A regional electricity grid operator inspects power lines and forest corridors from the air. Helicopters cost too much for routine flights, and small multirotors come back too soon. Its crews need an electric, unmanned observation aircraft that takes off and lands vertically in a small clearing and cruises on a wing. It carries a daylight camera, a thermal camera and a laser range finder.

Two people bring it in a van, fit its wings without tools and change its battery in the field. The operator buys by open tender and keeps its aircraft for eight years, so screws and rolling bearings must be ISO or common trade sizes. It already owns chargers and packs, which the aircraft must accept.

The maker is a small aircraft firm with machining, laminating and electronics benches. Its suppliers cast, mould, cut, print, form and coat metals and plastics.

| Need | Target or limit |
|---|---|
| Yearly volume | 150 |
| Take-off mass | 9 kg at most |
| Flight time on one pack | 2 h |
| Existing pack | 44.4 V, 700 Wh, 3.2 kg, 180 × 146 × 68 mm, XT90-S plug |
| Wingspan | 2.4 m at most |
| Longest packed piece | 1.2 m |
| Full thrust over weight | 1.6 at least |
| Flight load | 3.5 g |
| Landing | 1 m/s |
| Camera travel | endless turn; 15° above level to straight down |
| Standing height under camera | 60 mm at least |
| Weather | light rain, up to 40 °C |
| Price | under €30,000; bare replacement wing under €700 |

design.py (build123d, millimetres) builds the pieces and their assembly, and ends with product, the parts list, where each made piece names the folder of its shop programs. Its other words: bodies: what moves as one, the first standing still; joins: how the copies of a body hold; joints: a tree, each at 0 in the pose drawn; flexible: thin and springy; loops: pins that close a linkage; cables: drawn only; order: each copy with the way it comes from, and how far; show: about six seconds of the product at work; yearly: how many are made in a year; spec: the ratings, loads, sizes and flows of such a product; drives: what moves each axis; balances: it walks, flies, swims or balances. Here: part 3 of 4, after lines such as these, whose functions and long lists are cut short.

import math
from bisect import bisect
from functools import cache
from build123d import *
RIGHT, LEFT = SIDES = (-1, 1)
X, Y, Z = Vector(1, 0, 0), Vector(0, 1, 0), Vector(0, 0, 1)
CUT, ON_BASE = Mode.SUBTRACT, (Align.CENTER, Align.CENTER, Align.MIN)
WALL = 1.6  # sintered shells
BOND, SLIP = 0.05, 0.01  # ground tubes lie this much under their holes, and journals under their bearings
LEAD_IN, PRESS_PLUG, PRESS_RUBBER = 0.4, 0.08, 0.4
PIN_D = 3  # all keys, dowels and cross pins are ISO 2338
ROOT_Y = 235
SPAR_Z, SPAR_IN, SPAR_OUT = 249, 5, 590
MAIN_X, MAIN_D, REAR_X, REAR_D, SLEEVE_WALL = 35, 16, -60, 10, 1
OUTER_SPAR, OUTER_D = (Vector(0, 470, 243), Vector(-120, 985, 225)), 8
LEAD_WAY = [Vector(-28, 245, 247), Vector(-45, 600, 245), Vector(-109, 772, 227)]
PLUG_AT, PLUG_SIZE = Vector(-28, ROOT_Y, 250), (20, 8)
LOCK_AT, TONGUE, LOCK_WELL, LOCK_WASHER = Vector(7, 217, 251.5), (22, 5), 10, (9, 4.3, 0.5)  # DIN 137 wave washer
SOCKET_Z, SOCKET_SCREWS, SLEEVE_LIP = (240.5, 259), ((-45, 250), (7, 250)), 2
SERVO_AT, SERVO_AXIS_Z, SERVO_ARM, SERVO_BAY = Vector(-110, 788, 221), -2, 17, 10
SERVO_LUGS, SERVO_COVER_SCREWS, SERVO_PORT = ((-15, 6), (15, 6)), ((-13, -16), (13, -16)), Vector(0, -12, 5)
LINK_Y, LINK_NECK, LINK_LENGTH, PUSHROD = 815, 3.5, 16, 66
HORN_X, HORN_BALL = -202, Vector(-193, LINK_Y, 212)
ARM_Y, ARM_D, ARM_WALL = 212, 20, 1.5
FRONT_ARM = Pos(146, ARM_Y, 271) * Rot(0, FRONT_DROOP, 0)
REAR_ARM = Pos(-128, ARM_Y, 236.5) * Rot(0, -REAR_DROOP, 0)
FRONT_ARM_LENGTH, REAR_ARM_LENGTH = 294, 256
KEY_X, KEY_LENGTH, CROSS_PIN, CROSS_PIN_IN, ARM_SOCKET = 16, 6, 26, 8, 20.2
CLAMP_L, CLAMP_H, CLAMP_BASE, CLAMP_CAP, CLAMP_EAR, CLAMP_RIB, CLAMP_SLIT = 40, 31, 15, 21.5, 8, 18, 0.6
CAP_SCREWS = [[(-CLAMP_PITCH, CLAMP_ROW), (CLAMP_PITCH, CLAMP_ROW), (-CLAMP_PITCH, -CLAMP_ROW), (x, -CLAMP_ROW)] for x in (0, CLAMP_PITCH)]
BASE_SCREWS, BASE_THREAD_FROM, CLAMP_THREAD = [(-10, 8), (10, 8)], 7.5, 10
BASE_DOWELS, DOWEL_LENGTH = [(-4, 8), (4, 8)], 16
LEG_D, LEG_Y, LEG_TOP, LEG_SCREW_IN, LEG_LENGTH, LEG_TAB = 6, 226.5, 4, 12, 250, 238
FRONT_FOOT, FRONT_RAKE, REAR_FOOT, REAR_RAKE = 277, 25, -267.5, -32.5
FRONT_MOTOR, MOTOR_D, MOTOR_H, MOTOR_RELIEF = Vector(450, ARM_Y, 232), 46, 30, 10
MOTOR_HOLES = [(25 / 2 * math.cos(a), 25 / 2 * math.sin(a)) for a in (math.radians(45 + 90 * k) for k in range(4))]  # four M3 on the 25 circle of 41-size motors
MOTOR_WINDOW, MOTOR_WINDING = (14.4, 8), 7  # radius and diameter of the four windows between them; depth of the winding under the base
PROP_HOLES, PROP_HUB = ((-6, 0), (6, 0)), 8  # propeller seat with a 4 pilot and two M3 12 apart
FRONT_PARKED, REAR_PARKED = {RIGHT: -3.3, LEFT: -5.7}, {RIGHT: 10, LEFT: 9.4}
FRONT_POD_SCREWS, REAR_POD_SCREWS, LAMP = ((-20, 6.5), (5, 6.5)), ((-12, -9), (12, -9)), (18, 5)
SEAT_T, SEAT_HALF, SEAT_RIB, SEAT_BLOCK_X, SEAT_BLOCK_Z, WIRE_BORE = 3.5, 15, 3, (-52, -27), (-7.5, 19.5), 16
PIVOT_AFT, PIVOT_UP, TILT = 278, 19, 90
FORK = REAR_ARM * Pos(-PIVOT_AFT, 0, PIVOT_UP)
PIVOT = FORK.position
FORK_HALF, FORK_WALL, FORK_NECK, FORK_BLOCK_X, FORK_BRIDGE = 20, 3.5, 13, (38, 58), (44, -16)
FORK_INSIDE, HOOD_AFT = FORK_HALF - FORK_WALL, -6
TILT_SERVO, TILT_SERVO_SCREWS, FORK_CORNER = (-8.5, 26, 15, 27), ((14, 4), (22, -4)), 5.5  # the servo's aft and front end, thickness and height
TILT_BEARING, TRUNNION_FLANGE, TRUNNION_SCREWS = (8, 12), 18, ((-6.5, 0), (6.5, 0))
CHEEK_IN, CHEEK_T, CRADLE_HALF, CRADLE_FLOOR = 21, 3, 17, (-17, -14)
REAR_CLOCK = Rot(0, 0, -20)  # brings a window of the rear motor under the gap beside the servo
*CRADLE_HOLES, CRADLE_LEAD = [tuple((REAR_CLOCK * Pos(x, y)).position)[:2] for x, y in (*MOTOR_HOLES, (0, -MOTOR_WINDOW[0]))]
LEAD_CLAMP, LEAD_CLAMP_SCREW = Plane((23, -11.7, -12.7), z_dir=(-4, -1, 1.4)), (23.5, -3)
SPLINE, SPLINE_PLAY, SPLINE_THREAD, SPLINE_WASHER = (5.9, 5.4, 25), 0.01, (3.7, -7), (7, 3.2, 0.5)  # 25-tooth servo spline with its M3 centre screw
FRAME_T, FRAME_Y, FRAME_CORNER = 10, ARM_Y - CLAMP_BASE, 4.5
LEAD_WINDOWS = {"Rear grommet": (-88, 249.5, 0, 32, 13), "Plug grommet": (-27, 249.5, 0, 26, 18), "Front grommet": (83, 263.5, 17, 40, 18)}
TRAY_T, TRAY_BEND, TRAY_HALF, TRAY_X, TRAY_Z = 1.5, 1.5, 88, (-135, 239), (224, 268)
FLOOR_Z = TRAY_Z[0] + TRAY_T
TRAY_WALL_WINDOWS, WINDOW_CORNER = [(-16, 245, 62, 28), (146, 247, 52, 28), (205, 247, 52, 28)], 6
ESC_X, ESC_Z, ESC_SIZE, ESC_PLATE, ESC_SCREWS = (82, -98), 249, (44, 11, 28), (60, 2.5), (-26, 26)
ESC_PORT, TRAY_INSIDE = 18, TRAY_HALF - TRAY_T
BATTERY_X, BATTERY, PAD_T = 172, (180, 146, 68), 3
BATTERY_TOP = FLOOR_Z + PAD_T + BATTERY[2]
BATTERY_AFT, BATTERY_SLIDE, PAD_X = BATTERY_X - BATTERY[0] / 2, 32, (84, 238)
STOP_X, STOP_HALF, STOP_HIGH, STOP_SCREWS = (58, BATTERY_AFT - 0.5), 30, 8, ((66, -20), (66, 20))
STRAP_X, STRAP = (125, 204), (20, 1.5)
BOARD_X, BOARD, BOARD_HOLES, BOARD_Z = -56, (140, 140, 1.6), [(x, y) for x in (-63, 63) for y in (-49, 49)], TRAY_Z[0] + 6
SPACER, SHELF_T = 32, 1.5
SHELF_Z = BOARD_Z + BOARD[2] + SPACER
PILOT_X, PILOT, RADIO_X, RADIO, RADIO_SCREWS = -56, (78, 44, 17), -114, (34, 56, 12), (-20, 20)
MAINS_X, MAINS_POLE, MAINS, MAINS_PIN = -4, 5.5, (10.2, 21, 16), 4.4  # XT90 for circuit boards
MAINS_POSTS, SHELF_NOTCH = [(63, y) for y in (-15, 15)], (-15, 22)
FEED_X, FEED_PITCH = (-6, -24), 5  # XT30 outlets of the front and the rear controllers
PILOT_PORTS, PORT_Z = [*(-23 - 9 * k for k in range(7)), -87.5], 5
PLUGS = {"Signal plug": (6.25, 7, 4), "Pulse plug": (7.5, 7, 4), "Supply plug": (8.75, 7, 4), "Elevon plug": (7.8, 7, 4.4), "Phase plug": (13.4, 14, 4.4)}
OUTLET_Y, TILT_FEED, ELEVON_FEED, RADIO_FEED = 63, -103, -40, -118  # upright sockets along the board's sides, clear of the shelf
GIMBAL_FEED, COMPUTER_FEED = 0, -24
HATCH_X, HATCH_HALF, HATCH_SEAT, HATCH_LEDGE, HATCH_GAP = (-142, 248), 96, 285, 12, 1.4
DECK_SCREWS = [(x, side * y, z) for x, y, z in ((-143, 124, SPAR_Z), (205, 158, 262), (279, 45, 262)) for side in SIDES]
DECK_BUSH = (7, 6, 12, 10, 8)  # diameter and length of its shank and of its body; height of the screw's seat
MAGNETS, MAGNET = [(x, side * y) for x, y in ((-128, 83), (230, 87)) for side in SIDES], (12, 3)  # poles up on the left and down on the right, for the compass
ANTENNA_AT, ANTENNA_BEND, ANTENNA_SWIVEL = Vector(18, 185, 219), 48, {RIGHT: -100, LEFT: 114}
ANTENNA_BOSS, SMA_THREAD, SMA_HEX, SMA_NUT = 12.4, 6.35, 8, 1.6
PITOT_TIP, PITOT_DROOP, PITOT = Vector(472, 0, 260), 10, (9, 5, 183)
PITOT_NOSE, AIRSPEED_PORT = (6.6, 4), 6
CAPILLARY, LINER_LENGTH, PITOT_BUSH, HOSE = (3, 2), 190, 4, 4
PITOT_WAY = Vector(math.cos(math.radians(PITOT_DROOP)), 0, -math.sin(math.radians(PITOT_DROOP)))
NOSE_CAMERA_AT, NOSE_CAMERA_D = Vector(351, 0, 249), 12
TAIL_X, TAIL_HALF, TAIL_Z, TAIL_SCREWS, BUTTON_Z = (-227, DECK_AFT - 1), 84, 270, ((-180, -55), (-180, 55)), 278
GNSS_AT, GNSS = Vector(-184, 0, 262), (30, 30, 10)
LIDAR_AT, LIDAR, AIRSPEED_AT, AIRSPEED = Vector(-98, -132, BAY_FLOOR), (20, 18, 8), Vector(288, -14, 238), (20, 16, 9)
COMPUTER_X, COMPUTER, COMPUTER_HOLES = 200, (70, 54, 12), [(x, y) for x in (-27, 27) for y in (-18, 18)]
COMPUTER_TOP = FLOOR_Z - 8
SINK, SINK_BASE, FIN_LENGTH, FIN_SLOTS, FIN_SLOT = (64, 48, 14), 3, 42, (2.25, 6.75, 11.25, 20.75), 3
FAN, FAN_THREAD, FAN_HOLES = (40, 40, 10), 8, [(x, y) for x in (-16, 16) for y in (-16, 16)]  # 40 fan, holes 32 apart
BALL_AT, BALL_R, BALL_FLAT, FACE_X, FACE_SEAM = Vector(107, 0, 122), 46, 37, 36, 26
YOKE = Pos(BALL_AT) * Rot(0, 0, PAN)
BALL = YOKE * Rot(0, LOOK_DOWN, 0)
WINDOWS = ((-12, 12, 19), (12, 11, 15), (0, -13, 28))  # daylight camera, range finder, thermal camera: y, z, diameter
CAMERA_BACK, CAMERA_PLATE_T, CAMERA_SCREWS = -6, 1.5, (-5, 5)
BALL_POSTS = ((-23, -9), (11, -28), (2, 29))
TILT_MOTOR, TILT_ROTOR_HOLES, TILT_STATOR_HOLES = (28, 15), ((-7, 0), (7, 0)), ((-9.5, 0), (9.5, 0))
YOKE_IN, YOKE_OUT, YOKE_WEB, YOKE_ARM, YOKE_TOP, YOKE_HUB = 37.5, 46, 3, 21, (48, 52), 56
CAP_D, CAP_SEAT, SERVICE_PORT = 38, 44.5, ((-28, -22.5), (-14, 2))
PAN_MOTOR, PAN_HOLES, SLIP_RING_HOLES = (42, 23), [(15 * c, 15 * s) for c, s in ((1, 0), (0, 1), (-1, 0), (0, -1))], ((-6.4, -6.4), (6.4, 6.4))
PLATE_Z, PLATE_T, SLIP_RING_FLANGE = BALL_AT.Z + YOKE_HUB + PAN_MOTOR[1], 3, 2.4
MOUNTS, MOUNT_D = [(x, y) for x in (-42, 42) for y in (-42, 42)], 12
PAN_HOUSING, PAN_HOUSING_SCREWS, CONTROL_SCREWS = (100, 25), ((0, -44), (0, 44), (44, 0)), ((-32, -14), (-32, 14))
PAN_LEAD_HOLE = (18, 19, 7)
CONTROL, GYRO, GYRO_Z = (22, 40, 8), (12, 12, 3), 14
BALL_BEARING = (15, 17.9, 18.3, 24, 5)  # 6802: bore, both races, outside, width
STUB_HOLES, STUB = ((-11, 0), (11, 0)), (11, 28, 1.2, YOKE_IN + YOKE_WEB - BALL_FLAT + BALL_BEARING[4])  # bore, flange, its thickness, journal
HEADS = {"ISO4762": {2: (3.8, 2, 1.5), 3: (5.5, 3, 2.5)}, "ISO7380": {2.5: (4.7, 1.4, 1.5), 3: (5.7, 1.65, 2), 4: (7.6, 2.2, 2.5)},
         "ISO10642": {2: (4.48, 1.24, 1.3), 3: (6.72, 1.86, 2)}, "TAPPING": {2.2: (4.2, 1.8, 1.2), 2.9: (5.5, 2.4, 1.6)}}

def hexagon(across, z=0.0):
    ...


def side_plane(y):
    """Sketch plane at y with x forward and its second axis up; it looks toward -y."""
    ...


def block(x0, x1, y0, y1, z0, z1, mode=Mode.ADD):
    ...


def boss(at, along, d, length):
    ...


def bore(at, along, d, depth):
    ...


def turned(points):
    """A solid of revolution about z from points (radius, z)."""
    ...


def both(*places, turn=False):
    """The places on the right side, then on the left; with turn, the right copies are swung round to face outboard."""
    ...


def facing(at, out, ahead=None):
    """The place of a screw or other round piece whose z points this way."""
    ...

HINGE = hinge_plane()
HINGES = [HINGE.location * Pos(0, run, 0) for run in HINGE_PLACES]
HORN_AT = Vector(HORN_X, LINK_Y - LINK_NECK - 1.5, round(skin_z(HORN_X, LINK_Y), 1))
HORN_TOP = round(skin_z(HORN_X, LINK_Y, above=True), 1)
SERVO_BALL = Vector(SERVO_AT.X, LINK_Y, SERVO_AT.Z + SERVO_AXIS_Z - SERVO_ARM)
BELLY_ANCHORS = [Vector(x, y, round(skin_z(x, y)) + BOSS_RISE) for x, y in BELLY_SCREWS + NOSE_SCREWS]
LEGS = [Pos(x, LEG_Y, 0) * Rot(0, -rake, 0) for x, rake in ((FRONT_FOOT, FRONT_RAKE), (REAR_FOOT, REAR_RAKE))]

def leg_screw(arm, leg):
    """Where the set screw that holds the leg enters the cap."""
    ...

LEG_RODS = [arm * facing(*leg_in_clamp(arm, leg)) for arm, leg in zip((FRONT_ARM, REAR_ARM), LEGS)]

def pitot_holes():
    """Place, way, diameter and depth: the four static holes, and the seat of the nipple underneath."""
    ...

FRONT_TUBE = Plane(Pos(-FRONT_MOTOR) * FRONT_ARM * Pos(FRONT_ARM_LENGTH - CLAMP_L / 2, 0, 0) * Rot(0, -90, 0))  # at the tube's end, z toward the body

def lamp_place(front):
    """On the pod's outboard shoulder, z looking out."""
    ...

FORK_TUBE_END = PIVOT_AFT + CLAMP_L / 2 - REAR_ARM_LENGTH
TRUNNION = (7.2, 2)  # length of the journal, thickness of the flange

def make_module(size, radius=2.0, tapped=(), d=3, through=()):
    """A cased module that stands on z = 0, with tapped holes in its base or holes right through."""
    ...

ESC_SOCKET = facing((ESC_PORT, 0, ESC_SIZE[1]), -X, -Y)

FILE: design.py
PORTS = both(*(Pos(x, PILOT[1] / 2, PORT_Z) for x in PILOT_PORTS), turn=True)
# The aft port on each side has a size of its own, so that the supply and the servos' pulses fit nowhere else
PILOT_PLUGS = {"Signal plug": PORTS[:7] + PORTS[8:15], "Pulse plug": [PORTS[7]], "Supply plug": [PORTS[15]]}


def make_autopilot():
    long, wide, high = PILOT
    with BuildPart() as pilot:
        add(make_module((long, wide, high - 8), 3))
        with Locations((0, 0, high - 8)):
            Box(30, 30, 8, align=ON_BASE)
        chamfer(pilot.faces().sort_by(Axis.Z)[-1].edges(), 1.5)
        for name, places in PILOT_PLUGS.items():
            with Locations(*(Pos(-PILOT_X, 0, 0) * place for place in places)):
                add(make_plug(name, 0), mode=CUT)
    return pilot.part


@cache
def make_plug(name, grip=PRESS_PLUG):
    """Keyed plug, wider than its socket by the grip; y points out of the socket, whose mouth is y = 0."""
    wide, long, high = PLUGS[name]
    with BuildPart() as plug:
        Box(wide + grip, long, high)
        block(-0.8, 0.8, -long / 2, long / 2 - 1, high / 2, high / 2 + 0.8)
    return plug.part


def make_battery():
    with BuildPart() as battery:
        add(make_module(BATTERY, 6))
        with Locations((-BATTERY[0] / 2, 0, BATTERY[2] - 10)):
            Box(3, 26, 12)
    return battery.part


@cache
def make_strap():
    """Loop round the battery and the tray's floor, from z = 0 under the floor."""
    (wide, thick), high = STRAP, TRAY_T + PAD_T + BATTERY[2]
    with BuildPart() as strap:
        with BuildSketch(Plane.YZ):
            with Locations((0, high / 2)):
                RectangleRounded(BATTERY[1] + 2 * thick, high + 2 * thick, thick)
                Rectangle(BATTERY[1], high, mode=CUT)
        extrude(amount=wide / 2, both=True)
    return strap.part


def make_mains_socket():
    """Board half of an XT90 pair; z = 0 is the board's top."""
    long, wide, high = MAINS
    with BuildPart() as socket:
        add(make_module(MAINS))
        block(0.8 - long / 2, long / 2 - 0.8, 1.2 - wide / 2, wide / 2 - 1.2, high - 10, high, CUT)
        for side in SIDES:
            boss((0, side * MAINS_POLE, 0), -Z, MAINS_PIN - 0.1, BOARD[2] + 1)
    return socket.part


def make_mains_plug():
    long, wide, high = MAINS
    with BuildPart() as plug:
        block(0.85 - long / 2, long / 2 - 0.85, 1.25 - wide / 2, wide / 2 - 1.25, high - 10, high)
        block(-long / 2, long / 2, -wide / 2, wide / 2, high, high + 20)
        chamfer(plug.faces().sort_by(Axis.Z)[-1].edges(), 1)
    return plug.part


def make_fan():
    with BuildPart() as fan:
        add(make_module(FAN, 3, through=FAN_HOLES))
        bore((0, 0, 0), Z, 38, 10)
        boss((0, 0, 0), Z, 18, 9)
        with PolarLocations(14, 4):
            Box(11.5, 2.5, 1.5, align=ON_BASE)
        with PolarLocations(13, 7):
            with Locations(Pos(0, 0, 5.5) * Rot(35, 0, 0)):
                Box(10, 8, 0.8)
    return fan.part


@cache
def make_antenna():
    """SMA whip with a knuckle, bent as it flies; z = 0 is its seat."""
    way = Vector(math.sin(math.radians(ANTENNA_BEND)), 0, -math.cos(math.radians(ANTENNA_BEND)))
    with BuildPart() as antenna:
        boss((0, 0, 0), -Z, 8.5, 6)
        with Locations((0, 0, -6)):
            Sphere(4)
        add(Plane((0, 0, -6), z_dir=way) * turned([(0, 0), (3.2, 0), (3.8, 12), (3.8, 30), (3, 94), (1.8, 96), (0, 96)]))
        bore((0, 0, 0), -Z, SMA_THREAD, 4.5)
    return antenna.part


@cache
def make_antenna_jack():
    with BuildPart() as jack:
        boss((0, 0, 3), -Z, SMA_THREAD, 8.6)
        extrude(hexagon(SMA_HEX, 3), 3)
        boss((0, 0, 6), Z, 5, 9)
    return jack.part


def make_button():
    """z = 0 is the panel's face."""
    with BuildPart() as button:
        add(turned([(0, 15), (2, 15), (2.6, 14), (2.6, 5), (3.5, 5), (3.5, -WALL), (4.75, -WALL), (4.75, -14), (0, -14)]))
    return button.part


def make_airspeed_sensor():
    """The rear barb takes the total pressure, the front one the static pressure."""
    with BuildPart() as sensor:
        add(make_module(AIRSPEED))
        for x in (-AIRSPEED_PORT, AIRSPEED_PORT):
            add(Pos(x, 0, AIRSPEED[2]) * turned([(0.8, 0), (1.5, 0), (1.5, 4), (1.8, 4), (1.3, 7), (0.8, 7)]))
    return sensor.part


def make_nose_camera():
    r = NOSE_CAMERA_D / 2 - BOND / 2
    with BuildPart() as camera:
        add(turned([(0, -0.6), (r - 2, -1.2), (r - 2, 0), (r - 0.5, 0), (r, -0.5), (r, -24), (0, -24)]))
    return camera.part


@cache
def make_mount():
    """Silicone bobbin with a tapped boss at each end."""
    r, high = MOUNT_D / 2, TRAY_Z[0] - PLATE_Z - PLATE_T
    with BuildPart() as mount:
        add(turned([(0, 0), (r, 0), (r, 4), (r - 2, 8), (r - 2, high - 8), (r, high - 4), (r, high), (0, high)]))
        bore((0, 0, 0), Z, 3, 6)
        bore((0, 0, high), -Z, 3, 6)
    return mount.part


@cache
def make_spacer():
    with BuildPart() as spacer:
        extrude(hexagon(5.5), SPACER)
        boss((0, 0, 0), -Z, 3, 6)
        bore((0, 0, SPACER), -Z, 3, 8)
    return spacer.part


@cache
def make_bush(d, hole, low, high):
    """Standoff, insert or bearing ring."""
    with BuildPart() as bush:
        add(turned([(hole / 2, low), (d / 2, low), (d / 2, high), (hole / 2, high)]))
    return bush.part


@cache
def make_clinch_nut():
    with BuildPart() as nut:
        add(turned([(1.5, -0.9), (2.1, -0.9), (2.1, 0), (3.15, 0), (3.15, 1.5), (1.5, 1.5)]))
    return nut.part


@cache
def make_nut(d=2, across=4, high=1.6):
    with BuildPart() as nut:
        extrude(hexagon(across), high)
        bore((0, 0, 0), Z, d, high)
    return nut.part


@cache
def make_pin(length):
    with BuildPart() as dowel:
        Cylinder(PIN_D / 2, length, align=ON_BASE)
        chamfer(dowel.edges().filter_by(GeomType.CIRCLE), 0.3)
    return dowel.part


@cache
def make_set_screw():
    with BuildPart() as screw:
        add(turned([(0, -4), (1.15, -4), (1.5, -3.65), (1.5, 0), (0, 0)]))
        extrude(hexagon(1.5), -1.6, mode=CUT)
    return screw.part


@cache
def make_pushrod():
    with BuildPart() as rod:
        boss((0, 0, 0), -Z, 2, PUSHROD)
    return rod.part


@cache
def make_screw(name):
    """A screw by its name in the catalogue; the shank points to -z."""
    kind, size = name.split()
    d, length = (float(v) for v in size.lstrip("M").split("x"))
    head, high, key = HEADS[kind][d]
    r, h, top = d / 2, head / 2, 0 if kind == "ISO10642" else high
    tip = [(0, -length), (0.2 * r, -length), (r, 0.8 * d - length)] if kind == "TAPPING" else [(0, -length), (0.8 * r, -length), (r, 0.2 * r - length)]
    crown = {"ISO10642": [(r, -high), (h, 0)], "ISO4762": [(r, 0), (h, 0), (h, 0.9 * high), (0.92 * h, high)],
             "ISO7380": [(r, 0), (h, 0), (h, 0.15 * high), (0.8 * h, 0.6 * high), (0.5 * h, high)], "TAPPING": [(r, 0), (h, 0), (h, 0.5 * high), (0.66 * h, high)]}[kind]
    with BuildPart() as screw:
        add(turned([*tip, *crown, (0, top)]))
        extrude(hexagon(key, top), -0.6 * high, mode=CUT)
    return screw.part


# Where the copies stand

def on(places, *within):
    return [place * inner for place in places for inner in within]


def at_holes(holes, z, out=Z):
    return [facing((x, y, z), out, X) for x, y in holes]


def through_sides(holes, y):
    """Screws that go in from the right and from the left at places (x, z)."""
    return [facing((x, side * y, z), Y * side, X) for side in SIDES for x, z in holes]


HOME = [Location()]
ROD_WAY = (HORN_BALL - SERVO_BALL).normalized()
SERVOS = both(Pos(SERVO_AT), turn=True)
FRONT_PODS, REAR_PODS, FORKS, ARMS = both(Pos(FRONT_MOTOR)), both(Pos(PIVOT)), both(FORK), (FRONT_ARM, REAR_ARM)
REAR_MOTORS = on(REAR_PODS, Pos(0, 0, CRADLE_FLOOR[0]))
FRONT_END, REAR_END = FRONT_ARM_LENGTH - CLAMP_L / 2, CLAMP_L / 2 - REAR_ARM_LENGTH
CONTROLLERS = both(*(facing((x, TRAY_HALF, ESC_Z), Y, X) for x in ESC_X))
FRONT_BELLS = [place * Rot(0, 0, FRONT_PARKED[side]) for side, place in zip(SIDES, FRONT_PODS)]
REAR_BELLS = [place * Rot(0, 0, REAR_PARKED[side]) for side, place in zip(SIDES, REAR_MOTORS)]
PROP_SEAT, PROP_SCREWS = Pos(0, 0, -MOTOR_H), at_holes(PROP_HOLES, -MOTOR_H - PROP_HUB, -Z)
BOARD_POSTS, SOCKET_POSTS = ([(BOARD_X + x, y) for x, y in holes] for holes in (BOARD_HOLES, MAINS_POSTS))
BOARD_TOP, SHELF_TOP, CHEEK_OUT = BOARD_Z + BOARD[2], SHELF_Z + SHELF_T, CHEEK_IN + CHEEK_T
UNDER_TRAY, SINK_Z = [Pos(COMPUTER_X, 0, 0)], COMPUTER_TOP - COMPUTER[2]
PAN_AXIS, PLATE_TOP, CAMERA_SEAT = [Pos(BALL_AT.X, 0, 0)], PLATE_Z + PLATE_T, CAMERA_BACK - CAMERA_PLATE_T
TILT_SEAT, STUB_SEAT = facing((0, YOKE_IN, 0), Y, X), facing((0, -YOKE_IN - YOKE_WEB, 0), -Y, X)
RACE = facing((0, BALL_BEARING[4] - BALL_FLAT, 0), -Y, X)
SLEEVE_LENGTH, FRAME_SPACER = 2 * ROOT_Y - 1, FRAME_Y - FRAME_T - TRAY_HALF
REAR_SLEEVE_LENGTH = SLEEVE_LENGTH - 2 * SLEEVE_LIP
PITOT_PLACE = facing(PITOT_TIP, PITOT_WAY, Y)
NIPPLE_PLACE = PITOT_PLACE * facing(pitot_holes()[-1][0] + pitot_holes()[-1][1] * (PITOT[0] - PITOT[1]) / 2, -pitot_holes()[-1][1])

AT = {
    # wings
    "Main spar": both(facing((MAIN_X, SPAR_IN, SPAR_Z), Y, X)),
    "Rear spar": both(facing((REAR_X, SPAR_IN, SPAR_Z), Y, X)),
    "Outer spar": both(facing(OUTER_SPAR[0], OUTER_SPAR[1] - OUTER_SPAR[0])),
    "Hinge fork": both(*HINGES),
    "Hinge lug": both(*HINGES),
    "Horn": both(Pos(HORN_AT)),
    "Horn plate": both(Pos(HORN_AT.X, HORN_AT.Y, HORN_TOP - 0.2)),
    "Horn screw": both(Pos(HORN_AT.X, HORN_AT.Y, HORN_TOP + 1.3)),
    "Servo frame": SERVOS,
    "Servo cover": SERVOS,
    "Elevon servo": SERVOS,
    "Servo arm": SERVOS,
    "Elevon plug": on(SERVOS, Pos(SERVO_PORT) * Rot(0, 0, 180)),
    "Servo lug screw": on(SERVOS, *at_holes(SERVO_LUGS, 2.8, -Z)),
    "Servo cover screw": on(SERVOS, *at_holes(SERVO_COVER_SCREWS, -1, -Z)),
    "Link ball": both(facing(SERVO_BALL, Y, X), facing(HORN_BALL, Y, X)),
    "Link socket": both(facing(SERVO_BALL, Y, ROD_WAY), facing(HORN_BALL, Y, -ROD_WAY)),
    "Link nut": both(*(facing(ball - Y * (LINK_NECK + 3), -Y, X) for ball in (SERVO_BALL, HORN_BALL))),
    "Rod nut": both(facing(SERVO_BALL + ROD_WAY * LINK_LENGTH, ROD_WAY, Y), facing(HORN_BALL - ROD_WAY * LINK_LENGTH, -ROD_WAY, Y)),
    "Pushrod": both(facing((SERVO_BALL + HORN_BALL + ROD_WAY * PUSHROD) / 2, ROD_WAY)),
    "Wing plug": both(Pos(PLUG_AT), turn=True),
    "Wing receptacle": both(Pos(PLUG_AT), turn=True),
    "Wing washer": both(Pos(LOCK_AT + Z * TONGUE[1] / 2)),
    "Wing screw": both(Pos(LOCK_AT + Z * (TONGUE[1] / 2 + LOCK_WASHER[2]))),
    "Wing insert": both(facing((LOCK_AT.X, LOCK_AT.Y, SOCKET_Z[0]), -Z, X)),
    "Socket screw": both(*(facing((x, FRAME_Y - FRAME_T, z), -Y, X) for x, z in SOCKET_SCREWS)),
    # frame, arms and legs
    "Side frame": [side_plane(y).location for y in (FRAME_T - FRAME_Y, FRAME_Y)],
    **{name: both(Pos(x, FRAME_Y - FRAME_T, z) * Rot(0, -slope, 0) * facing((0, 0, 0), -Y, X)) for name, (x, z, slope, _, _) in LEAD_WINDOWS.items()},
    "Frame spacer": both(facing((MAIN_X, TRAY_HALF, SPAR_Z), Y, X)),
    "Seat grommet": on(FRONT_PODS, FRONT_TUBE.location),
    "Fork grommet": on(FORKS, facing((FORK_TUBE_END, 0, -PIVOT_UP), X, Y)),
    "Clamp base": both(*ARMS, turn=True),
    "Base screw": both(*on(ARMS, *(facing((x, -CLAMP_BASE - FRAME_T, z), -Y, X) for x, z in BASE_SCREWS))),
    "Base dowel": both(*on(ARMS, *(facing((x, DOWEL_LENGTH - CLAMP_BASE - FRAME_T, z), -Y, X) for x, z in BASE_DOWELS))),
    "Arm key": both(*(arm * facing((x, ARM_WALL - ARM_D / 2 - KEY_LENGTH, 0), Y, X) for arm, x in zip(ARMS, (-KEY_X, KEY_X)))),
    "Cross pin": both(*(arm * facing((x, -CROSS_PIN / 2, 0), Y, X) for arm, x in zip(ARMS, (FRONT_END - CROSS_PIN_IN, REAR_END + CROSS_PIN_IN)))),
    "Clamp screw": both(*(arm * facing((x, CLAMP_EAR, z), Y, X) for arm, holes in zip(ARMS, CAP_SCREWS) for x, z in holes)),
    "Leg screw": both(*(arm * facing(leg_screw(arm, leg) - Y * BOND / 2, Y, X) for arm, leg in zip(ARMS, LEGS))),
    "Front arm": both(FRONT_ARM * facing((-CLAMP_L / 2, 0, 0), X, -Z)),
    "Rear arm": both(REAR_ARM * facing((CLAMP_L / 2, 0, 0), -X, Z)),
    "Arm sleeve": both(REAR_ARM * facing((-CLAMP_L / 2, 0, 0), -X, Z)),
    "Arm cowl": both(REAR_ARM),
    "Leg": both(*LEG_RODS),
    "Front foot": both(Pos(FRONT_FOOT, LEG_Y, 0)),
    "Rear foot": both(Pos(REAR_FOOT, LEG_Y, 0)),
    "Leg tab": both(LEGS[0] * Pos(0, 0, LEG_TAB)),
    # rotors and tilt heads
    "Motor seat": FRONT_PODS,
    "Front stator": FRONT_PODS,
    "Front bell": FRONT_BELLS,
    "Front motor screw": on(FRONT_PODS, *at_holes(MOTOR_HOLES, SEAT_T)),
    "Front propeller screw": on(FRONT_BELLS, *PROP_SCREWS),
    "Front shell screw": on(FRONT_PODS, *through_sides(FRONT_POD_SCREWS, SEAT_HALF + 3)),
    "Front lamp": both(Pos(FRONT_MOTOR) * lamp_place(True)),
    "Tilt fork": FORKS,
    "Fork hood": FORKS,
    "Tilt servo": FORKS,
    "Tilt servo output": on(REAR_PODS, facing((0, FORK_INSIDE, 0), Y, X)),
    "Tilt servo screw": on(FORKS, *(facing((x, FORK_HALF, z), Y, X) for x, z in TILT_SERVO_SCREWS)),
    "Lead clamp": FORKS,
    "Lead clamp grommet": on(FORKS, LEAD_CLAMP.location),
    "Lead clamp insert": on(FORKS, facing((LEAD_CLAMP_SCREW[0], -FORK_INSIDE, LEAD_CLAMP_SCREW[1]), -Y, X)),
    "Lead clamp screw": on(FORKS, facing((LEAD_CLAMP_SCREW[0], -FORK_HALF, LEAD_CLAMP_SCREW[1]), -Y, X)),
    "Cradle grommet": on(REAR_PODS, *at_holes([CRADLE_LEAD], CRADLE_FLOOR[0], -Z)),

    "Spline washer": on(REAR_PODS, facing((0, CHEEK_OUT + TRUNNION[1], 0), Y, X)),
    "Spline screw": on(REAR_PODS, facing((0, CHEEK_OUT + TRUNNION[1] + SPLINE_WASHER[2], 0), Y, X)),
    "Tilt outer ring": on(REAR_PODS, *through_sides([(0, 0)], FORK_HALF)),
    "Tilt inner ring": on(REAR_PODS, *through_sides([(0, 0)], FORK_HALF)),
    "Cradle": REAR_PODS,
    "Trunnion": on(REAR_PODS, *through_sides([(0, 0)], CHEEK_OUT)),
    "Trunnion screw": on(REAR_PODS, *through_sides(TRUNNION_SCREWS, CHEEK_OUT + TRUNNION[1])),
    "Rear stator": on(REAR_MOTORS, REAR_CLOCK),
    "Rear bell": REAR_BELLS,
    "Rear motor screw": on(REAR_PODS, *at_holes(CRADLE_HOLES, CRADLE_FLOOR[1])),
    "Rear propeller screw": on(REAR_BELLS, *PROP_SCREWS),
    "Rear shell screw": on(REAR_PODS, *through_sides(REAR_POD_SCREWS, CHEEK_OUT + 3)),
    "Rear lamp": both(Pos(PIVOT) * lamp_place(False)),
    # bays
    "Board standoff": at_holes(BOARD_POSTS + SOCKET_POSTS, TRAY_Z[0]),
    "Spacer": at_holes(BOARD_POSTS, BOARD_TOP),
    "Board screw": at_holes(SOCKET_POSTS, BOARD_TOP),
    "Shelf screw": at_holes(BOARD_POSTS, SHELF_TOP),
    "Radio screw": at_holes([(RADIO_X, y) for y in RADIO_SCREWS], SHELF_Z, -Z),
    "Motor controller": CONTROLLERS,
    "Phase plug": on(CONTROLLERS, ESC_SOCKET),
    "Controller screw": both(*(facing((x + run, TRAY_HALF + ESC_PLATE[1], ESC_Z), Y, X) for x in ESC_X for run in ESC_SCREWS)),
    "Controller nut": both(*(facing((x + run, TRAY_INSIDE, ESC_Z), -Y, X) for x in ESC_X for run in ESC_SCREWS)),
    "Tray grommet": both(facing((TRAY_WALL_WINDOWS[0][0], TRAY_HALF, TRAY_WALL_WINDOWS[0][1]), Y, X)),
    **{name: on([Pos(0, 0, SHELF_TOP + PAD_T)], *places) for name, places in PILOT_PLUGS.items()},
    "Stop screw": at_holes(STOP_SCREWS, TRAY_Z[0], -Z),
    "Deck bush": [Pos(place) for place in DECK_SCREWS],
    "Deck screw": [Pos(x, y, z + DECK_BUSH[4]) for x, y, z in DECK_SCREWS],
    "Pitot bush": on([PITOT_PLACE], Pos(0, 0, -PITOT_BUSH), Pos(0, 0, -PITOT[2])),
    "Strap": [Pos(x, 0, TRAY_Z[0]) for x in STRAP_X],
    "Deck magnet": at_holes(MAGNETS, HATCH_SEAT - MAGNET[1]),
    "Hatch magnet": at_holes(MAGNETS, HATCH_SEAT),
    "Anchor": [*(Pos(anchor) for anchor in BELLY_ANCHORS), *at_holes(TAIL_SCREWS, TAIL_Z, -Z), *(facing(place, -Z, X) for place in DECK_SCREWS)],
    "Housing screw": [facing(anchor - Z * 2, -Z, X) for anchor in BELLY_ANCHORS],
    "Tail screw": at_holes(TAIL_SCREWS, TAIL_Z + 2),
    "Antenna mount": both(Pos(ANTENNA_AT)),
    "Antenna jack": both(Pos(ANTENNA_AT)),
    "Antenna nut": both(Pos(ANTENNA_AT - Z * SMA_NUT)),
    "Antenna": [place * Rot(0, 0, ANTENNA_SWIVEL[side]) for side, place in zip(SIDES, both(Pos(ANTENNA_AT - Z * SMA_NUT)))],
    "Computer standoff": on(UNDER_TRAY, *at_holes(COMPUTER_HOLES, FLOOR_Z, -Z)),
    "Computer screw": on(UNDER_TRAY, *at_holes(COMPUTER_HOLES, SINK_Z - SINK_BASE, -Z)),
    "Fan screw": on(UNDER_TRAY, *at_holes(FAN_HOLES, SINK_Z - SINK[2] - FAN[2], -Z)),
    # gimbal
    "Gimbal mount": on(PAN_AXIS, *at_holes(MOUNTS, PLATE_TOP)),
    "Plate grommet": on(PAN_AXIS, *at_holes([PAN_LEAD_HOLE[:2]], PLATE_TOP)),
    "Lower mount screw": on(PAN_AXIS, *at_holes(MOUNTS, PLATE_Z, -Z)),
    "Upper mount screw": on(PAN_AXIS, *at_holes(MOUNTS, FLOOR_Z)),
    "Pan stator screw": on(PAN_AXIS, *at_holes(PAN_HOLES, PLATE_TOP)),
    "Pan rotor screw": on([YOKE], *at_holes(PAN_HOLES[::2], YOKE_TOP[0], -Z)),
    "Slip ring screw": on(PAN_AXIS, *at_holes(SLIP_RING_HOLES, PLATE_TOP + SLIP_RING_FLANGE)),
    "Pan housing screw": on(PAN_AXIS, *at_holes(PAN_HOUSING_SCREWS, PLATE_TOP)),
    "Gimbal controller screw": on(PAN_AXIS, *at_holes(CONTROL_SCREWS, PLATE_Z, -Z)),
    "Tilt stator screw": on([YOKE * TILT_SEAT], *at_holes(TILT_STATOR_HOLES, YOKE_WEB)),
    "Tilt rotor screw": on([BALL * TILT_SEAT], *at_holes(TILT_ROTOR_HOLES, -TILT_MOTOR[1] - 2, -Z)),
    "Stub screw": on([YOKE * STUB_SEAT], *at_holes(STUB_HOLES, STUB[2])),
    "Stub insert": on([YOKE * STUB_SEAT], *at_holes(STUB_HOLES, 0)),
    "Yoke cap": on([YOKE], *through_sides([(0, 0)], CAP_SEAT)),
    "Camera screw": on([BALL], *(facing((CAMERA_SEAT, y, z + run), -X, Y) for y, z, _ in WINDOWS for run in CAMERA_SCREWS)),
    "Ball screw": on([BALL], *(facing((CAMERA_SEAT - 2, y, z), -X, Y) for y, z in BALL_POSTS)),
}
PANES = [BALL * facing((FACE_X - 1.3, y, z), X, Y) for y, z, _ in WINDOWS]
CAMERAS = [BALL * Pos(CAMERA_BACK, y, z) for y, z, _ in WINDOWS]
SCREWS = {
    "ISO4762 M2x4": ["Stub screw"],
    "ISO4762 M2x5": ["Slip ring screw", "Camera screw"],
    "ISO4762 M2x6": ["Gimbal controller screw", "Tilt stator screw", "Tilt rotor screw"],
    "ISO4762 M3x16": ["Clamp screw"],
    "ISO7380 M2.5x6": ["Front shell screw", "Rear shell screw"],
    "ISO7380 M3x6": ["Shelf screw", "Radio screw", "Board screw", "Controller screw", "Lower mount screw", "Upper mount screw", "Pan stator screw"],
    "ISO7380 M3x8": ["Front motor screw"],
    "ISO7380 M3x12": ["Spline screw"],
    "ISO7380 M3x14": ["Front propeller screw", "Rear propeller screw"],
    "ISO7380 M3x16": ["Fan screw"],
    "ISO7380 M3x20": ["Computer screw"],
    "ISO7380 M4x16": ["Base screw"],
    "ISO10642 M2x5": ["Trunnion screw"],
    "ISO10642 M2x8": ["Tilt servo screw", "Lead clamp screw"],
    "ISO10642 M3x8": ["Rear motor screw"],
    "ISO10642 M3x12": ["Pan rotor screw"],
    "TAPPING 2.2x6.5": ["Horn screw", "Servo lug screw", "Servo cover screw"],
    "TAPPING 2.2x9.5": ["Ball screw"],
    "TAPPING 2.9x9.5": ["Housing screw", "Tail screw", "Pan housing screw", "Stop screw"],
    "TAPPING 2.9x16": ["Socket screw", "Deck screw"],
}
SCREW_SIZE = {name: size for size, names in SCREWS.items() for name in names}


def screw(name):
    return make_screw(SCREW_SIZE[name])


# Names of copies

HAND = {RIGHT: "right", LEFT: "left"}
ENDS = ("Front", "Rear")


def copies(*names, side=0):
    """The copies of these pieces, or those on one side. A {} in a name stands for right or left."""
    found = []
    for name in names:
        if "{}" in name:
            found += [name.format(HAND[s]).capitalize() + "-1" for s in SIDES if side in (0, s)]
        else:
            count = len(AT.get(name, HOME))
            found += [f"{name}-{k + 1}" for k in range(count) if side in (0, RIGHT if 2 * k < count else LEFT)]
    return found


def one(name, side=0, k=0):
    return copies(name, side=side)[k]


def joined(how, first, second):
    """Joins the copies of two pieces in pairs; one of them may carry several of the other."""
    a, b = copies(first), copies(second)
    count = max(len(a), len(b))
    return [[a[k * len(a) // count], b[k * len(b) // count], how] for k in range(count)]


def listed(vector, side=LEFT):
    x, y, z = Vector(vector)
    return [round(x, 4), round(side * y, 4), round(z, 4)]


def tapped(d, holes, z, depth, male=False):
    """Coarse threads along z in a bought piece."""
    return [{"male": male, "d": d, "pitch": {2: 0.4, 3: 0.5}[d], "from": [x, y, z], "to": [x, y, z + depth]} for x, y in holes]


# Harness

RED, BLACK = "red rubber", "black rubber"


def bends(d, *corners):
    """A run of (body, place, way) through corners, each rounded to three diameters and more. A body's name holds for the corners after it."""
    body, route = "frame", []
    for corner in corners:
        if isinstance(corner, str):
            body = corner
        else:
            route.append((body, Vector(corner)))
    ways = [(b - a).normalized() for (_, a), (_, b) in zip(route, route[1:])]
    run = [(*route[0], ways[0])]
    for (body, corner), before, after in zip(route[1:], ways, ways[1:]):
        reach = max(3.2 * d * math.tan(math.radians(before.get_angle(after)) / 2), d)
        run += [(body, corner - before * reach, before), (body, corner + after * reach, after)]
    return [*run, (*route[-1], ways[-1])]


def cable(d, run, side=LEFT, finish=BLACK):
    return {"d": d, "finish": finish, "through": [[body.format(HAND[side]), listed(at, side), listed(way, side)] for body, at, way in run]}


def lead(d, *corners, side=LEFT, finish=BLACK):
    return cable(d, bends(d, *corners), side, finish)


def strand(run, off, angle):
    """One core of an untwisted bundle that follows a run; its angle counts from aft, at the run's end."""
    out, after, found = -X, run[-1][2], []
    for body, at, way in run[::-1]:
        out, after = out - (way + after) * (out.dot(way) / (1 + way.dot(after))), way
        found.append((body, at + out.rotate(Axis((0, 0, 0), way), angle) * off, way))
    return found[::-1]


def within(place, *points):
    return [(place * Pos(point)).position for point in points]


def along(place, way):
    return (place * Pos(way)).position - place.position


PILOT_SIDE, PILOT_PORT, BOARD_PORT = PILOT[1] / 2 + 0.5, SHELF_TOP + PAD_T + PORT_Z, BOARD_Z + 4
PHASES, CORE, LAMP_LEAD = 5, 2.3, 1.2  # three 18 AWG cores in a sleeve; one fine-stranded silicone core; a twisted pair
PHASE_PLUGS = [Vector(x + ESC_PORT, TRAY_HALF + ESC_SIZE[1] + 6, ESC_Z) for x in ESC_X]


def from_pilot(port, y):
    """Out of one of the autopilot's plugs, counted from the front, and on to y."""
    return [(PILOT_PORTS[port], run, PILOT_PORT) for run in (math.copysign(PILOT_SIDE, y), y)]


def tilt_harness(side):
    """The leads in a rear arm. Between the lead clamp and the cradle's grommet, which both grip them, 40 of the phases and the lamp lead lie free, laced together.
    That length is the same at every tilt: it arches round the axis, beside the servo and above the cradle's floor, at a radius of 9 in hover, and straightens for cruise."""
    def fork(*points):  # both tilt heads are alike, not mirrored
        return within(FORK, *((x, side * y, z) for x, y, z in points))

    def pod(*points):
        return [PIVOT + (x, side * y, z) for x, y, z in points]

    (x, y), (low, high), window = CRADLE_LEAD, CRADLE_FLOOR, LEAD_WINDOWS["Rear grommet"][0]
    grip, way, plug = LEAD_CLAMP.origin, LEAD_CLAMP.z_dir, PHASE_PLUGS[1]
    run = bends(2.7, plug, plug + Y * 25, (window + 1, 165, 248), (window + 1, ARM_Y, 248), *within(REAR_ARM, (14, 0, 2.5)), *fork((64, 2, -14.4), (42.5, 2.5, -15.2), grip - way * 8, grip + way))
    arch = [("frame", *fork((14.2, y, -6.6)), along(FORK, Vector(-1, 0, 1).normalized())), ("{} pod", *pod((-2.4, y, -3.5)), Vector(-3, 0, -4).normalized()),
            *(("{} pod", *pod((x, y, z)), -Z) for z in (high + 1, low - MOTOR_WINDING))]
    cores = [cable(CORE, strand(run + arch, CORE / math.sqrt(3), angle), side) for angle in (60, 180, 300)]
    laced, cheek = strand(run + arch, 2, 0)[9:-2], side * (CHEEK_OUT + 1)
    to_lamp = bends(LAMP_LEAD, "{} pod", *pod((x - 2, y, high + 5), (x - 2, y, high + 0.8), (-21, y, high + 0.8), (-21, cheek, high - 1), (19, cheek, high - 1), (19, cheek - 3 * side, -3)),
                    *within(Pos(PIVOT) * lamp_place(False), (0, 0, -2.2)))
    to_arm = bends(LAMP_LEAD, *from_pilot(5, 116), (window + 10, 175, 253), (window + 10, ARM_Y + 3, 253), *within(REAR_ARM, (14, 2, 6.4), (0, 1, 6.4)))
    servo = lead(2.5, (TILT_FEED, OUTLET_Y, BOARD_TOP), (TILT_FEED, OUTLET_Y, 273), (TILT_FEED, 108, 273), (window - 7, 170, 250), (window - 7, ARM_Y - 5, 250),
                 *within(REAR_ARM, (16, -5, -2.5)), *fork((64, 3, -22.5), (43, 3, -22.5), (27, 5, -18), (21, 5, -TILT_SERVO[2] / 2)), side=side)
    return [*cores, cable(LAMP_LEAD, to_arm + laced + to_lamp, side), servo]


def side_harness(side):
    ends, middle, top = (ESC_X[0] - ESC_SIZE[0] / 2, ESC_X[1] + ESC_SIZE[0] / 2), TRAY_HALF + 7, ESC_Z + ESC_SIZE[2] / 2
    poles = [(x + way * FEED_PITCH / 2, middle - 2 * way * toward, end, RED if way == side else BLACK) for x, end, toward in zip(FEED_X, ends, (1, -1)) for way in SIDES]
    feeds = [lead(3, (x, BOARD[1] / 2 - 11, BOARD_PORT), (x, y, BOARD_PORT), (end, y, BOARD_PORT + 4), side=side, finish=finish) for x, y, end, finish in poles]
    window, aerial = LEAD_WINDOWS["Front grommet"][0], RADIO_X - 12
    routes = [
        (2, *from_pilot(1, middle), (66, middle, PILOT_PORT), (66, middle, top)),
        (2, *from_pilot(6, 68), (-84, middle, PILOT_PORT), (-84, middle, top)),
        (PHASES, PHASE_PLUGS[0], PHASE_PLUGS[0] + Y * 20, (window, 178, 263), (window, ARM_Y, 267), *within(FRONT_ARM, (-22, 0, -3.5), (FRONT_END - 30, 0, -4.6), (FRONT_END, 0, -4.4)),
         FRONT_MOTOR + (-20, 0, -2)),
        (2, *from_pilot(2, 120), (72, 170, 263), (72, ARM_Y + 5, 265), *within(FRONT_ARM, (-24, 4, 3.5), (FRONT_END + 9, 3, 3.5)), FRONT_MOTOR + (-17, 8, 16),
         *within(Pos(FRONT_MOTOR) * lamp_place(True), (0, 0, -2.2))),
        (2.5, (ELEVON_FEED, OUTLET_Y, BOARD_TOP), (ELEVON_FEED, OUTLET_Y, PLUG_AT.Z), (PLUG_AT.X, 120, PLUG_AT.Z), PLUG_AT - Y * 16.5),
        (2.5, PLUG_AT + Y * 11, (-29.4, 275, 247), LEAD_WAY[1] + Z / 2, LEAD_WAY[2] + (2, -6, 0.5), SERVO_AT + SERVO_PORT - Y),
        (2.5, (aerial, RADIO[1] / 2, 272), (aerial, 104, 272), (-100, 124, 262), (-50, 128, 258), (ANTENNA_AT.X, ANTENNA_AT.Y - 1, 260), ANTENNA_AT + Z * 15),
        (2.5, *from_pilot(7, OUTLET_Y), (PILOT_PORTS[7], OUTLET_Y, BOARD_TOP)),
    ]
    return feeds + [lead(*route, side=side) for route in routes] + tilt_harness(side)


def centre_harness():
    port, computer, control = BATTERY_TOP - 10, COMPUTER_X - COMPUTER[0] / 2, BALL_AT.X + CONTROL_SCREWS[0][0]
    radio, ring, edge, control_aft = RADIO_X + 8, PLATE_TOP + SLIP_RING_FLANGE, BOARD_X + BOARD[0] / 2 - 7, control - CONTROL[0] / 2
    mains = [lead(5, (BATTERY_AFT - 1.5, MAINS_POLE, port), (MAINS_X, MAINS_POLE, port), (MAINS_X, MAINS_POLE, BOARD_TOP + MAINS[2] + 20), side=side, finish=finish)
             for side, finish in ((LEFT, RED), (RIGHT, BLACK))]
    routes = [
        (2.5, (RADIO_FEED, -OUTLET_Y, BOARD_TOP), (RADIO_FEED, -OUTLET_Y, 272), (RADIO_FEED, -RADIO[1] / 2, 272)),
        (2, *from_pilot(4, -30), (PILOT_PORTS[4], -44, 279), (radio, -44, 279), (radio, -RADIO[1] / 2, 274)),
        (3, *((x, GIMBAL_FEED, z) for x, z in ((edge, BOARD_PORT), (22, BOARD_PORT), (22, 208), (control_aft, 208)))),
        (2, *from_pilot(0, 56), (22, 56, PILOT_PORT), (22, 56, 208), (40, 12, 208), (control_aft, 12, 208)),
        (3, *((x, COMPUTER_FEED, z) for x, z in ((edge, BOARD_PORT), (22, BOARD_PORT), (22, 214), (computer, 214)))),
        (3, (computer, 25, 215), (22, 25, 216), (22, 42, 279), (radio, 42, 279), (radio, RADIO[1] / 2, 274)),
        (2, (BALL_AT.X, 3, ring), (BALL_AT.X, 3, 214), (computer, 3, 214)),
        (2, (BALL_AT.X, -3, ring), (BALL_AT.X, -3, 220), (control, -3, 220), (control, -3, PLATE_TOP + CONTROL[2])),
        (2, (control + CONTROL[0] / 2, 18, 210), *within(PAN_AXIS[0], *((*PAN_LEAD_HOLE[:2], z) for z in (213, 200)), (14.4, 15.2, 196.5))),
        (1.5, (COMPUTER_X, COMPUTER[1] / 2, 210), (COMPUTER_X, 35, 210), (COMPUTER_X, 35, 187), (COMPUTER_X, FAN[1] / 2, 187)),
        (2, *from_pilot(3, 34), (PILOT_PORTS[3], 34, 259.5), (-100, 34, 259.5), (-128, 13, 259.5), (-158, 13, 260), GNSS_AT + (GNSS[0] / 2, 13, 2)),
        (2, *from_pilot(4, 41), (PILOT_PORTS[4], 41, 259.5), (-100, 41, 259.5), (-128, 19, 259.5), (-172, 19, 260), (-195, 19, 276), (-206, 0, BUTTON_Z), (TAIL_X[0] + 14, 0, BUTTON_Z)),
        (2, *from_pilot(3, -104), (PILOT_PORTS[3], -118, 239.5), (-62, LIDAR_AT.Y, 239.5), LIDAR_AT + (LIDAR[0] / 2, 0, 3.5)),
        (2, *from_pilot(0, -60), (22, -60, PILOT_PORT), (22, -31, 219), (246, -31, 219), (268, AIRSPEED_AT.Y, 219), (268, AIRSPEED_AT.Y, 243), AIRSPEED_AT + (-AIRSPEED[0] / 2, 0, 5)),
        (2.5, NOSE_CAMERA_AT - X * 24, (269, 0, NOSE_CAMERA_AT.Z), (269, 0, 212), (computer + COMPUTER[0], 0, 212)),
    ]
    total, static = (AIRSPEED_AT + (x, 0, AIRSPEED[2] + 1) for x in (-AIRSPEED_PORT, AIRSPEED_PORT))
    hoses = [(*within(PITOT_PLACE, (0, 0, -PITOT[2] - 1), (0, 0, -LINER_LENGTH - 21)), total + Z * 14, total),
             (*within(NIPPLE_PLACE, (0, 0, 4), (0, 0, 29)), static)]
    return [*mains, *(lead(*route) for route in routes), *(lead(HOSE, *route, finish="clear") for route in hoses)]


def gimbal_harness(way):
    """One of the two flat leads that run side by side from the slip ring to the tilt motor, to the ball, and on to each camera."""
    x, hub = 0.8 * way, CAMERA_SEAT - GYRO[2]
    arm = [(0.5, YOKE_TOP[1]), (3.5, 49), (40.8, 49), (41.2, 19), (43.2, 14)]
    routes = [("yoke", *within(YOKE, *((x, y, z) for y, z in (*arm, (43.2, 2), (YOKE_IN, 2))))),
              ("yoke", *within(YOKE, *((x, -y, z) for y, z in (*arm, (43.2, 0), (36, 0), (29, 0)))), "ball",
               *within(BALL, (-14, -28, x), (-18, -10, GYRO_Z + x), (-18, 0, GYRO_Z + x), (hub, 0, GYRO_Z + x))),
              *(("ball", *within(BALL, (hub, y + x, GYRO_Z - 4), (-15, y + x, GYRO_Z - 4), (-15, y + x, z), (CAMERA_BACK, y + x, z))) for y, z in ((-5, 3), (5, 3), (0, -1.4)))]
    return [lead(1, *route, finish=RED if way > 0 else BLACK) for route in routes]


# Order of assembly

def start(name, side=0):
    return [{"put": copies(name, side=side)}]


def put(names, way, travel=40, side=0):
    """Pieces, or a group, that come in together along one way."""
    names = [names] if isinstance(names, str) else names
    return [{"put": names if names[0][0] == "@" else copies(*names, side=side), "from": listed(way), "travel": travel}]


def drive(name, side=0, travel=25, turned_by=1, picks=slice(None)):
    """Copies that each come in along their own z, or against it."""
    places, steps = dict(zip(copies(name), AT[name])), {}
    for copy in copies(name, side=side)[picks]:
        steps.setdefault(tuple(listed(Plane(places[copy]).z_dir * turned_by)), []).append(copy)
    return [{"put": names, "from": list(way), "travel": travel} for way, names in steps.items()]


def group(name, *steps):
    return [{"group": name, "steps": sum(steps, [])}]


def frame_order():
    """Both sleeves are in while the frame is bonded, and so clock it; two spacers set its width. All that is screwed to the tray goes on at the bench."""
    steps = group("power board", start("Power board"), put("Battery socket", Z))
    for side in SIDES:
        out = Y * side
        steps += group(f"{HAND[side]} frame", start("Side frame", side), put(list(LEAD_WINDOWS), -out, side=side), put("Clamp base", out, side=side), drive("Base dowel", side),
                       drive("Base screw", side), drive("Arm key", side), put("{} wing socket", out, side=side), drive("Socket screw", side), drive("Wing insert", side),
                       put("Wing receptacle", out, side=side))
    return steps + group("frame", start("Tray"), drive("Board standoff", turned_by=-1), drive("Computer standoff", turned_by=-1), drive("Controller nut"), drive("Tray grommet"),
                         drive("Motor controller"), drive("Controller screw"), put("Battery stop", Z), drive("Stop screw"), put("@power board", Z, 60), drive("Spacer"), drive("Board screw"),
                         put(["Main sleeve", "Rear sleeve"], Y, 480), drive("Frame spacer", travel=160), *(put(f"@{HAND[side]} frame", Y * side, 60) for side in SIDES))


def bay_order():
    """The deck is still off, so the whole harness is laid and plugged in from above."""
    steps = group("shelf", start("Shelf"), put("Radio", Z), drive("Radio screw"), put("Autopilot pad", Z), put("Autopilot", Z))
    steps += put("@shelf", Z, 90) + drive("Shelf screw", travel=80) + put("Pulse plug", -Y, 10) + put("Supply plug", Y, 10)
    for side in SIDES:
        steps += put(["Signal plug", "Phase plug"], Y * side, 8, side)
    bushes = [{"put": [copy], "from": listed(PITOT_WAY * way), "travel": 15} for copy, way in zip(copies("Pitot bush"), (1, -1))]
    steps += group("pitot", start("Pitot tube"), bushes, put("Pitot liner", PITOT_WAY, 200), put("Static nipple", Plane(NIPPLE_PLACE).z_dir, 10))
    return steps + put("@pitot", -PITOT_WAY, 190)


def arm_order(side):
    hand, out = HAND[side], Y * side
    ahead, aft, under = along(FRONT_ARM, X), along(REAR_ARM, -X), along(FORK, -Z)
    steps = []
    for end in ENDS:
        steps += group(f"{end.lower()} {hand} outer shell", start(end + " {} outer shell", side), drive(f"{end} lamp", side))
    shells = {end: put(f"@{end.lower()} {hand} outer shell", out) + put(end + " {} inner shell", -out, side=side) + drive(f"{end} shell screw", side) for end in ENDS}
    pins = [drive("Cross pin", side, 40, picks=slice(k, k + 1)) for k in range(2)]
    steps += group(f"front {hand} arm", start("Motor seat", side), drive("Seat grommet", side), put("Front arm", -ahead, side=side), pins[0],
                   put(["Front stator", "Front bell"], -Z, side=side), drive("Front motor screw", side), shells["Front"])
    steps += group(f"{hand} cradle", start("Cradle", side), drive("Cradle grommet", side), put(["Rear stator", "Rear bell"], -Z, side=side), drive("Rear motor screw", side))
    steps += group(f"{hand} lead clamp", start("Lead clamp", side), drive("Lead clamp insert", side), drive("Lead clamp grommet", side))
    bearings = [{"put": [one("Tilt outer ring", side, k), one("Tilt inner ring", side, k)], "from": listed(Y * s), "travel": 15} for k, s in enumerate(SIDES)]
    servo = [{"put": copies("Tilt servo", "Tilt servo output", side=side), "path": [listed(-Y * 3.9), listed(under * 40)]}]
    steps += group(f"rear {hand} arm", start("Tilt fork", side), drive("Fork grommet", side), put("Rear arm", -aft, side=side), pins[1], put("Arm sleeve", -aft, 80, side),
                   bearings, put("Fork hood", -under, side=side), servo, drive("Tilt servo screw", side), put(f"@{hand} lead clamp", under), drive("Lead clamp screw", side),
                   put(f"@{hand} cradle", -Z, 50), drive("Trunnion", side), drive("Trunnion screw", side), drive("Spline washer", side), drive("Spline screw", side), shells["Rear"])
    steps += put(f"@front {hand} arm", ahead, 120) + put(f"@rear {hand} arm", aft, 140) + put("Arm cowl", along(REAR_ARM, -Z), side=side)
    steps += put(["Front {} cap", "Rear {} cap"], out, side=side) + drive("Clamp screw", side)
    front, rear = (along(rod, Z) for rod in LEG_RODS)
    steps += group(f"front {hand} leg", [{"put": [one("Leg", side, 0)]}], put("Leg tab", front, 280, side), put("Front foot", front, 130, side))
    steps += group(f"rear {hand} leg", [{"put": [one("Leg", side, 1)]}], put("Rear foot", rear, 130, side))
    return steps + put(f"@front {hand} leg", front, 60) + put(f"@rear {hand} leg", rear, 60) + drive("Leg screw", side)


def wing_order(side):
    """The servo's lead is laid with the spars, under the cover, and is plugged into the servo before this goes into its bay."""
    hand, out = HAND[side], Y * side
    aft, spar = Vector(listed(-HINGE.x_dir, side)), Vector(listed((OUTER_SPAR[1] - OUTER_SPAR[0]).normalized(), side))
    hinges = put(["Hinge fork", "Hinge lug"], aft, 150, side)
    steps = group(f"{hand} spars", start("{} mid rib", side), put(["Main spar", "Rear spar"], -out, side=side), put("Outer spar", spar, 140, side),
                  put("{} root rib", -out, 260, side), put("Wing plug", -out, side=side))
    ends = [[{"put": [one("Link ball", side, k), one("Link socket", side, k)], "from": listed(ROD_WAY * s), "travel": 15}] for k, s in enumerate((-1, 1))]
    steps += group(f"{hand} pushrod", start("Pushrod", side), drive("Rod nut", side, 15, -1), *ends)
    steps += group(f"{hand} servo", [{"put": copies("Elevon servo", "Servo arm", side=side)}], put("Elevon plug", -out, 10, side))
    steps += group(f"{hand} wing", start("{} wing", side), put(f"@{hand} spars", Z, 70), put("{} spar cover", Z, 60, side), hinges, put("{} elevon", aft, side=side),
                   put("Horn", -Z, side=side), put("Horn plate", Z, side=side), drive("Horn screw", side), put("Servo frame", -Z, side=side),
                   put(f"@{hand} servo", -Z), drive("Servo lug screw", side), put("Servo cover", -Z, side=side), drive("Servo cover screw", side),
                   put(f"@{hand} pushrod", out, 15), drive("Link nut", side, 6))
    return steps + put(f"@{hand} wing", out, 260) + drive("Wing washer", side, 60) + drive("Wing screw", side, 70)


def gimbal_order():
    ahead, left = along(BALL, X), along(BALL, Y)
    steps = group("cameras", start("Camera plate"), put(["Daylight camera", "Range finder", "Thermal camera"], ahead), drive("Camera screw"), put("Gyro board", -ahead))
    steps += group("face", start("Ball face"), put(["Daylight window", "Range window", "Thermal window"], ahead), put("@cameras", -ahead, 60))
    steps += group("ball", start("Ball shell"), put("Ball weight", ahead, 70), put(["Tilt stator", "Tilt rotor"], left), drive("Tilt rotor screw", travel=70), put(["Ball outer ring", "Ball inner ring"], -left),
                   put("@face", ahead, 70), drive("Ball screw", travel=50))
    return steps + group("gimbal", start("Gimbal plate"), drive("Plate grommet"), put(["Pan stator", "Pan rotor"], -Z), drive("Pan stator screw"), put("Gimbal controller", Z), drive("Gimbal controller screw"),
                         drive("Gimbal mount"), drive("Lower mount screw"), put("Pan housing", -Z), drive("Pan housing screw"), put("Yoke", -Z), drive("Stub insert"), drive("Pan rotor screw"),
                         put(["Slip ring stator", "Slip ring rotor"], Z), drive("Slip ring screw"), put("@ball", -Z, 100), drive("Tilt stator screw"), put("Ball stub", -left),
                         drive("Stub screw"), drive("Yoke cap"), put("Service plug", -left))


def whole_order():
    steps = frame_order() + start("Hull") + drive("Anchor", turned_by=-1, travel=50) + put("Antenna mount", -Z) + drive("Antenna jack", travel=60) + put("Antenna nut", -Z)
    steps += put("@frame", Z, 130)
    steps += put(["Height sensor", "Airspeed sensor", "Satellite receiver"], Z, 80) + put("Nose camera", X) + bay_order()
    steps += group("tail cover", start("Tail cover"), put("Arming button", X, 25), put("Button nut", -X)) + put("@tail cover", Z, 60) + drive("Tail screw", travel=40)
    steps += put("Computer", -Z, 70) + put("Heat sink", -Z, 60) + drive("Computer screw", travel=50) + put("Fan", -Z) + drive("Fan screw")
    steps += gimbal_order() + put("@gimbal", -Z, 80) + drive("Upper mount screw", travel=120) + put("Battery pad", Z, 120)
    steps += group("nose housing", start("Nose housing"), put("Vent grille", Z)) + put("@nose housing", -Z, 60) + put("Belly housing", -Z, 170) + drive("Housing screw")
    for side in SIDES:
        steps += arm_order(side)
    steps += group("deck", start("Deck"), drive("Deck magnet", travel=60), drive("Deck bush", travel=60)) + put("@deck", Z, 110) + drive("Deck screw", travel=60) + put("Antenna", -Z)
    for side in SIDES:
        steps += wing_order(side)
    over_stop = [listed(Z * (STOP_HIGH - PAD_T + 0.5)), listed(X * -BATTERY_SLIDE), listed(Z * 120)]
    steps += [{"put": copies("Battery"), "path": over_stop}, {"put": copies("Strap"), "in_place": "tied"}]
    steps += put("Battery plug", Z, 80)
    steps += group("hatch", start("Hatch"), drive("Hatch magnet", turned_by=-1), put("Hatch grip", Z), [{"put": copies("Hatch seal"), "in_place": "wound"}]) + put("@hatch", Z, 70)
    return steps + put(["Front {} propeller", "Rear {} propeller"], -Z) + drive("Front propeller screw") + drive("Rear propeller screw")


# Pieces

FOAM, GRAPHITE, ANODISED, CARBON = "#85827f plastic", "#2c3038 plastic", "black anodised", "#17181b plastic"
MADE = {
    ("foam", FOAM): ["Hull", "Deck", "Hatch", "{} wing", "{} spar cover", "{} elevon"],
    ("foam", "black foam"): ["Battery pad", "Autopilot pad"],
    ("PA12", GRAPHITE): ["{} root rib", "{} mid rib", "{} wing socket", "Servo frame", "Servo cover", "Horn", "Horn plate", "Belly housing", "Nose housing", "Vent grille", "Anchor",
                         "Tail cover", "Antenna mount", "Arm cowl", "Front foot", "Rear foot", "Leg tab", "Front {} outer shell", "Front {} inner shell", "Rear {} outer shell",
                         "Rear {} inner shell", "Fork hood", "Lead clamp", "Pan housing", "Hatch grip", "Deck bush", "Battery stop"],
    ("PA12", "#8b8d92 plastic"): ["Yoke", "Yoke cap", "Ball shell", "Ball face"],
    ("aluminium 6061-T6", ANODISED): ["Side frame", "Clamp base", "Front {} cap", "Rear {} cap", "Arm sleeve", "Motor seat", "Tilt fork", "Cradle", "Heat sink", "Pitot tube"],
    ("aluminium 6061-T6", "aluminium"): ["Ball stub"],
    ("aluminium 7075-T6", "aluminium"): ["Wing screw"],
    ("aluminium 7075-T6", ANODISED): ["Trunnion"],
    ("aluminium 5052-H32", "aluminium"): ["Tray", "Shelf", "Gimbal plate", "Camera plate"],
    ("FR4", "green plastic"): ["Power board"],
}


def made_pieces():
    names = [(copy[:copy.rindex("-")], kind) for kind, names in MADE.items() for copy in copies(*names)]
    return {name: {"folder": name.lower().replace(" ", "_"), "material": material, "finish": finish} for name, (material, finish) in names}


def unit(what, grams, finish="black plastic", material="ABS", threads=()):
    return {"bought": what, "grams": grams, "finish": finish, "material": material, **({"threads": threads} if threads else {})}


def carbon(d, wall, length, more=""):
    what = f"carbon tube {d} x {wall}" if wall else f"carbon rod {d}"
    return unit(f"{what}, {length} long{more}", round(math.pi * ((d / 2) ** 2 - (d / 2 - wall) ** 2 * bool(wall)) * length * 0.00155), CARBON, "carbon fibre")


def rotor_motor(end, kv):
    what = f"brushless outrunner motor 4116, {kv} KV, 44.4 V, 1000 W"
    return {f"{end} stator": unit(what, 105, "#2a2b2e paint", "aluminium", tapped(3, MOTOR_HOLES, 0, -5.5)),
            f"{end} bell": unit(what, 65, "#1d1f23 paint", "steel", tapped(3, PROP_HOLES, -MOTOR_H, 7))}


def gimbal_motor(axis, what, size, grams, d, stator_holes, rotor_holes):
    return {f"{axis} stator": unit(what, grams[0], ANODISED, "aluminium", tapped(d, stator_holes, 0, -5)),
            f"{axis} rotor": unit(what, grams[1], ANODISED, "aluminium", tapped(d, rotor_holes, -size[1], 5))}


def sma(male, low, high):
    return [{"male": male, "d": SMA_THREAD, "pitch": 0.706, "from": [0, 0, low], "to": [0, 0, high]}]


def hinge(name, on, moves, at, axis, side=LEFT, **more):
    x, y, z = axis
    return {"name": name, "type": "hinge", "on": on, "moves": moves, "at": listed(at, side), "axis": listed((side * x, y, side * z) if y else axis), **more}


def side_bodies(side):
    hand = HAND[side]
    arm_ball, horn_ball = copies("Link ball", side=side)
    arm_nut, horn_nut = copies("Link nut", side=side)
    return {f"front {hand} rotor": copies("Front bell", "Front {} propeller", "Front propeller screw", side=side),
            f"{hand} pod": copies("Cradle", "Cradle grommet", "Trunnion", "Trunnion screw", "Spline washer", "Spline screw", "Tilt inner ring", "Tilt servo output", "Rear stator",
                                  "Rear motor screw", "Rear {} outer shell", "Rear {} inner shell", "Rear shell screw", "Rear lamp", side=side),
            f"rear {hand} rotor": copies("Rear bell", "Rear {} propeller", "Rear propeller screw", side=side),
            f"{hand} servo arm": [one("Servo arm", side), arm_ball, arm_nut],
            f"{hand} pushrod": copies("Pushrod", "Link socket", "Rod nut", side=side),
            f"{hand} elevon": [*copies("{} elevon", "Hinge lug", "Horn", "Horn plate", "Horn screw", side=side), horn_ball, horn_nut]}
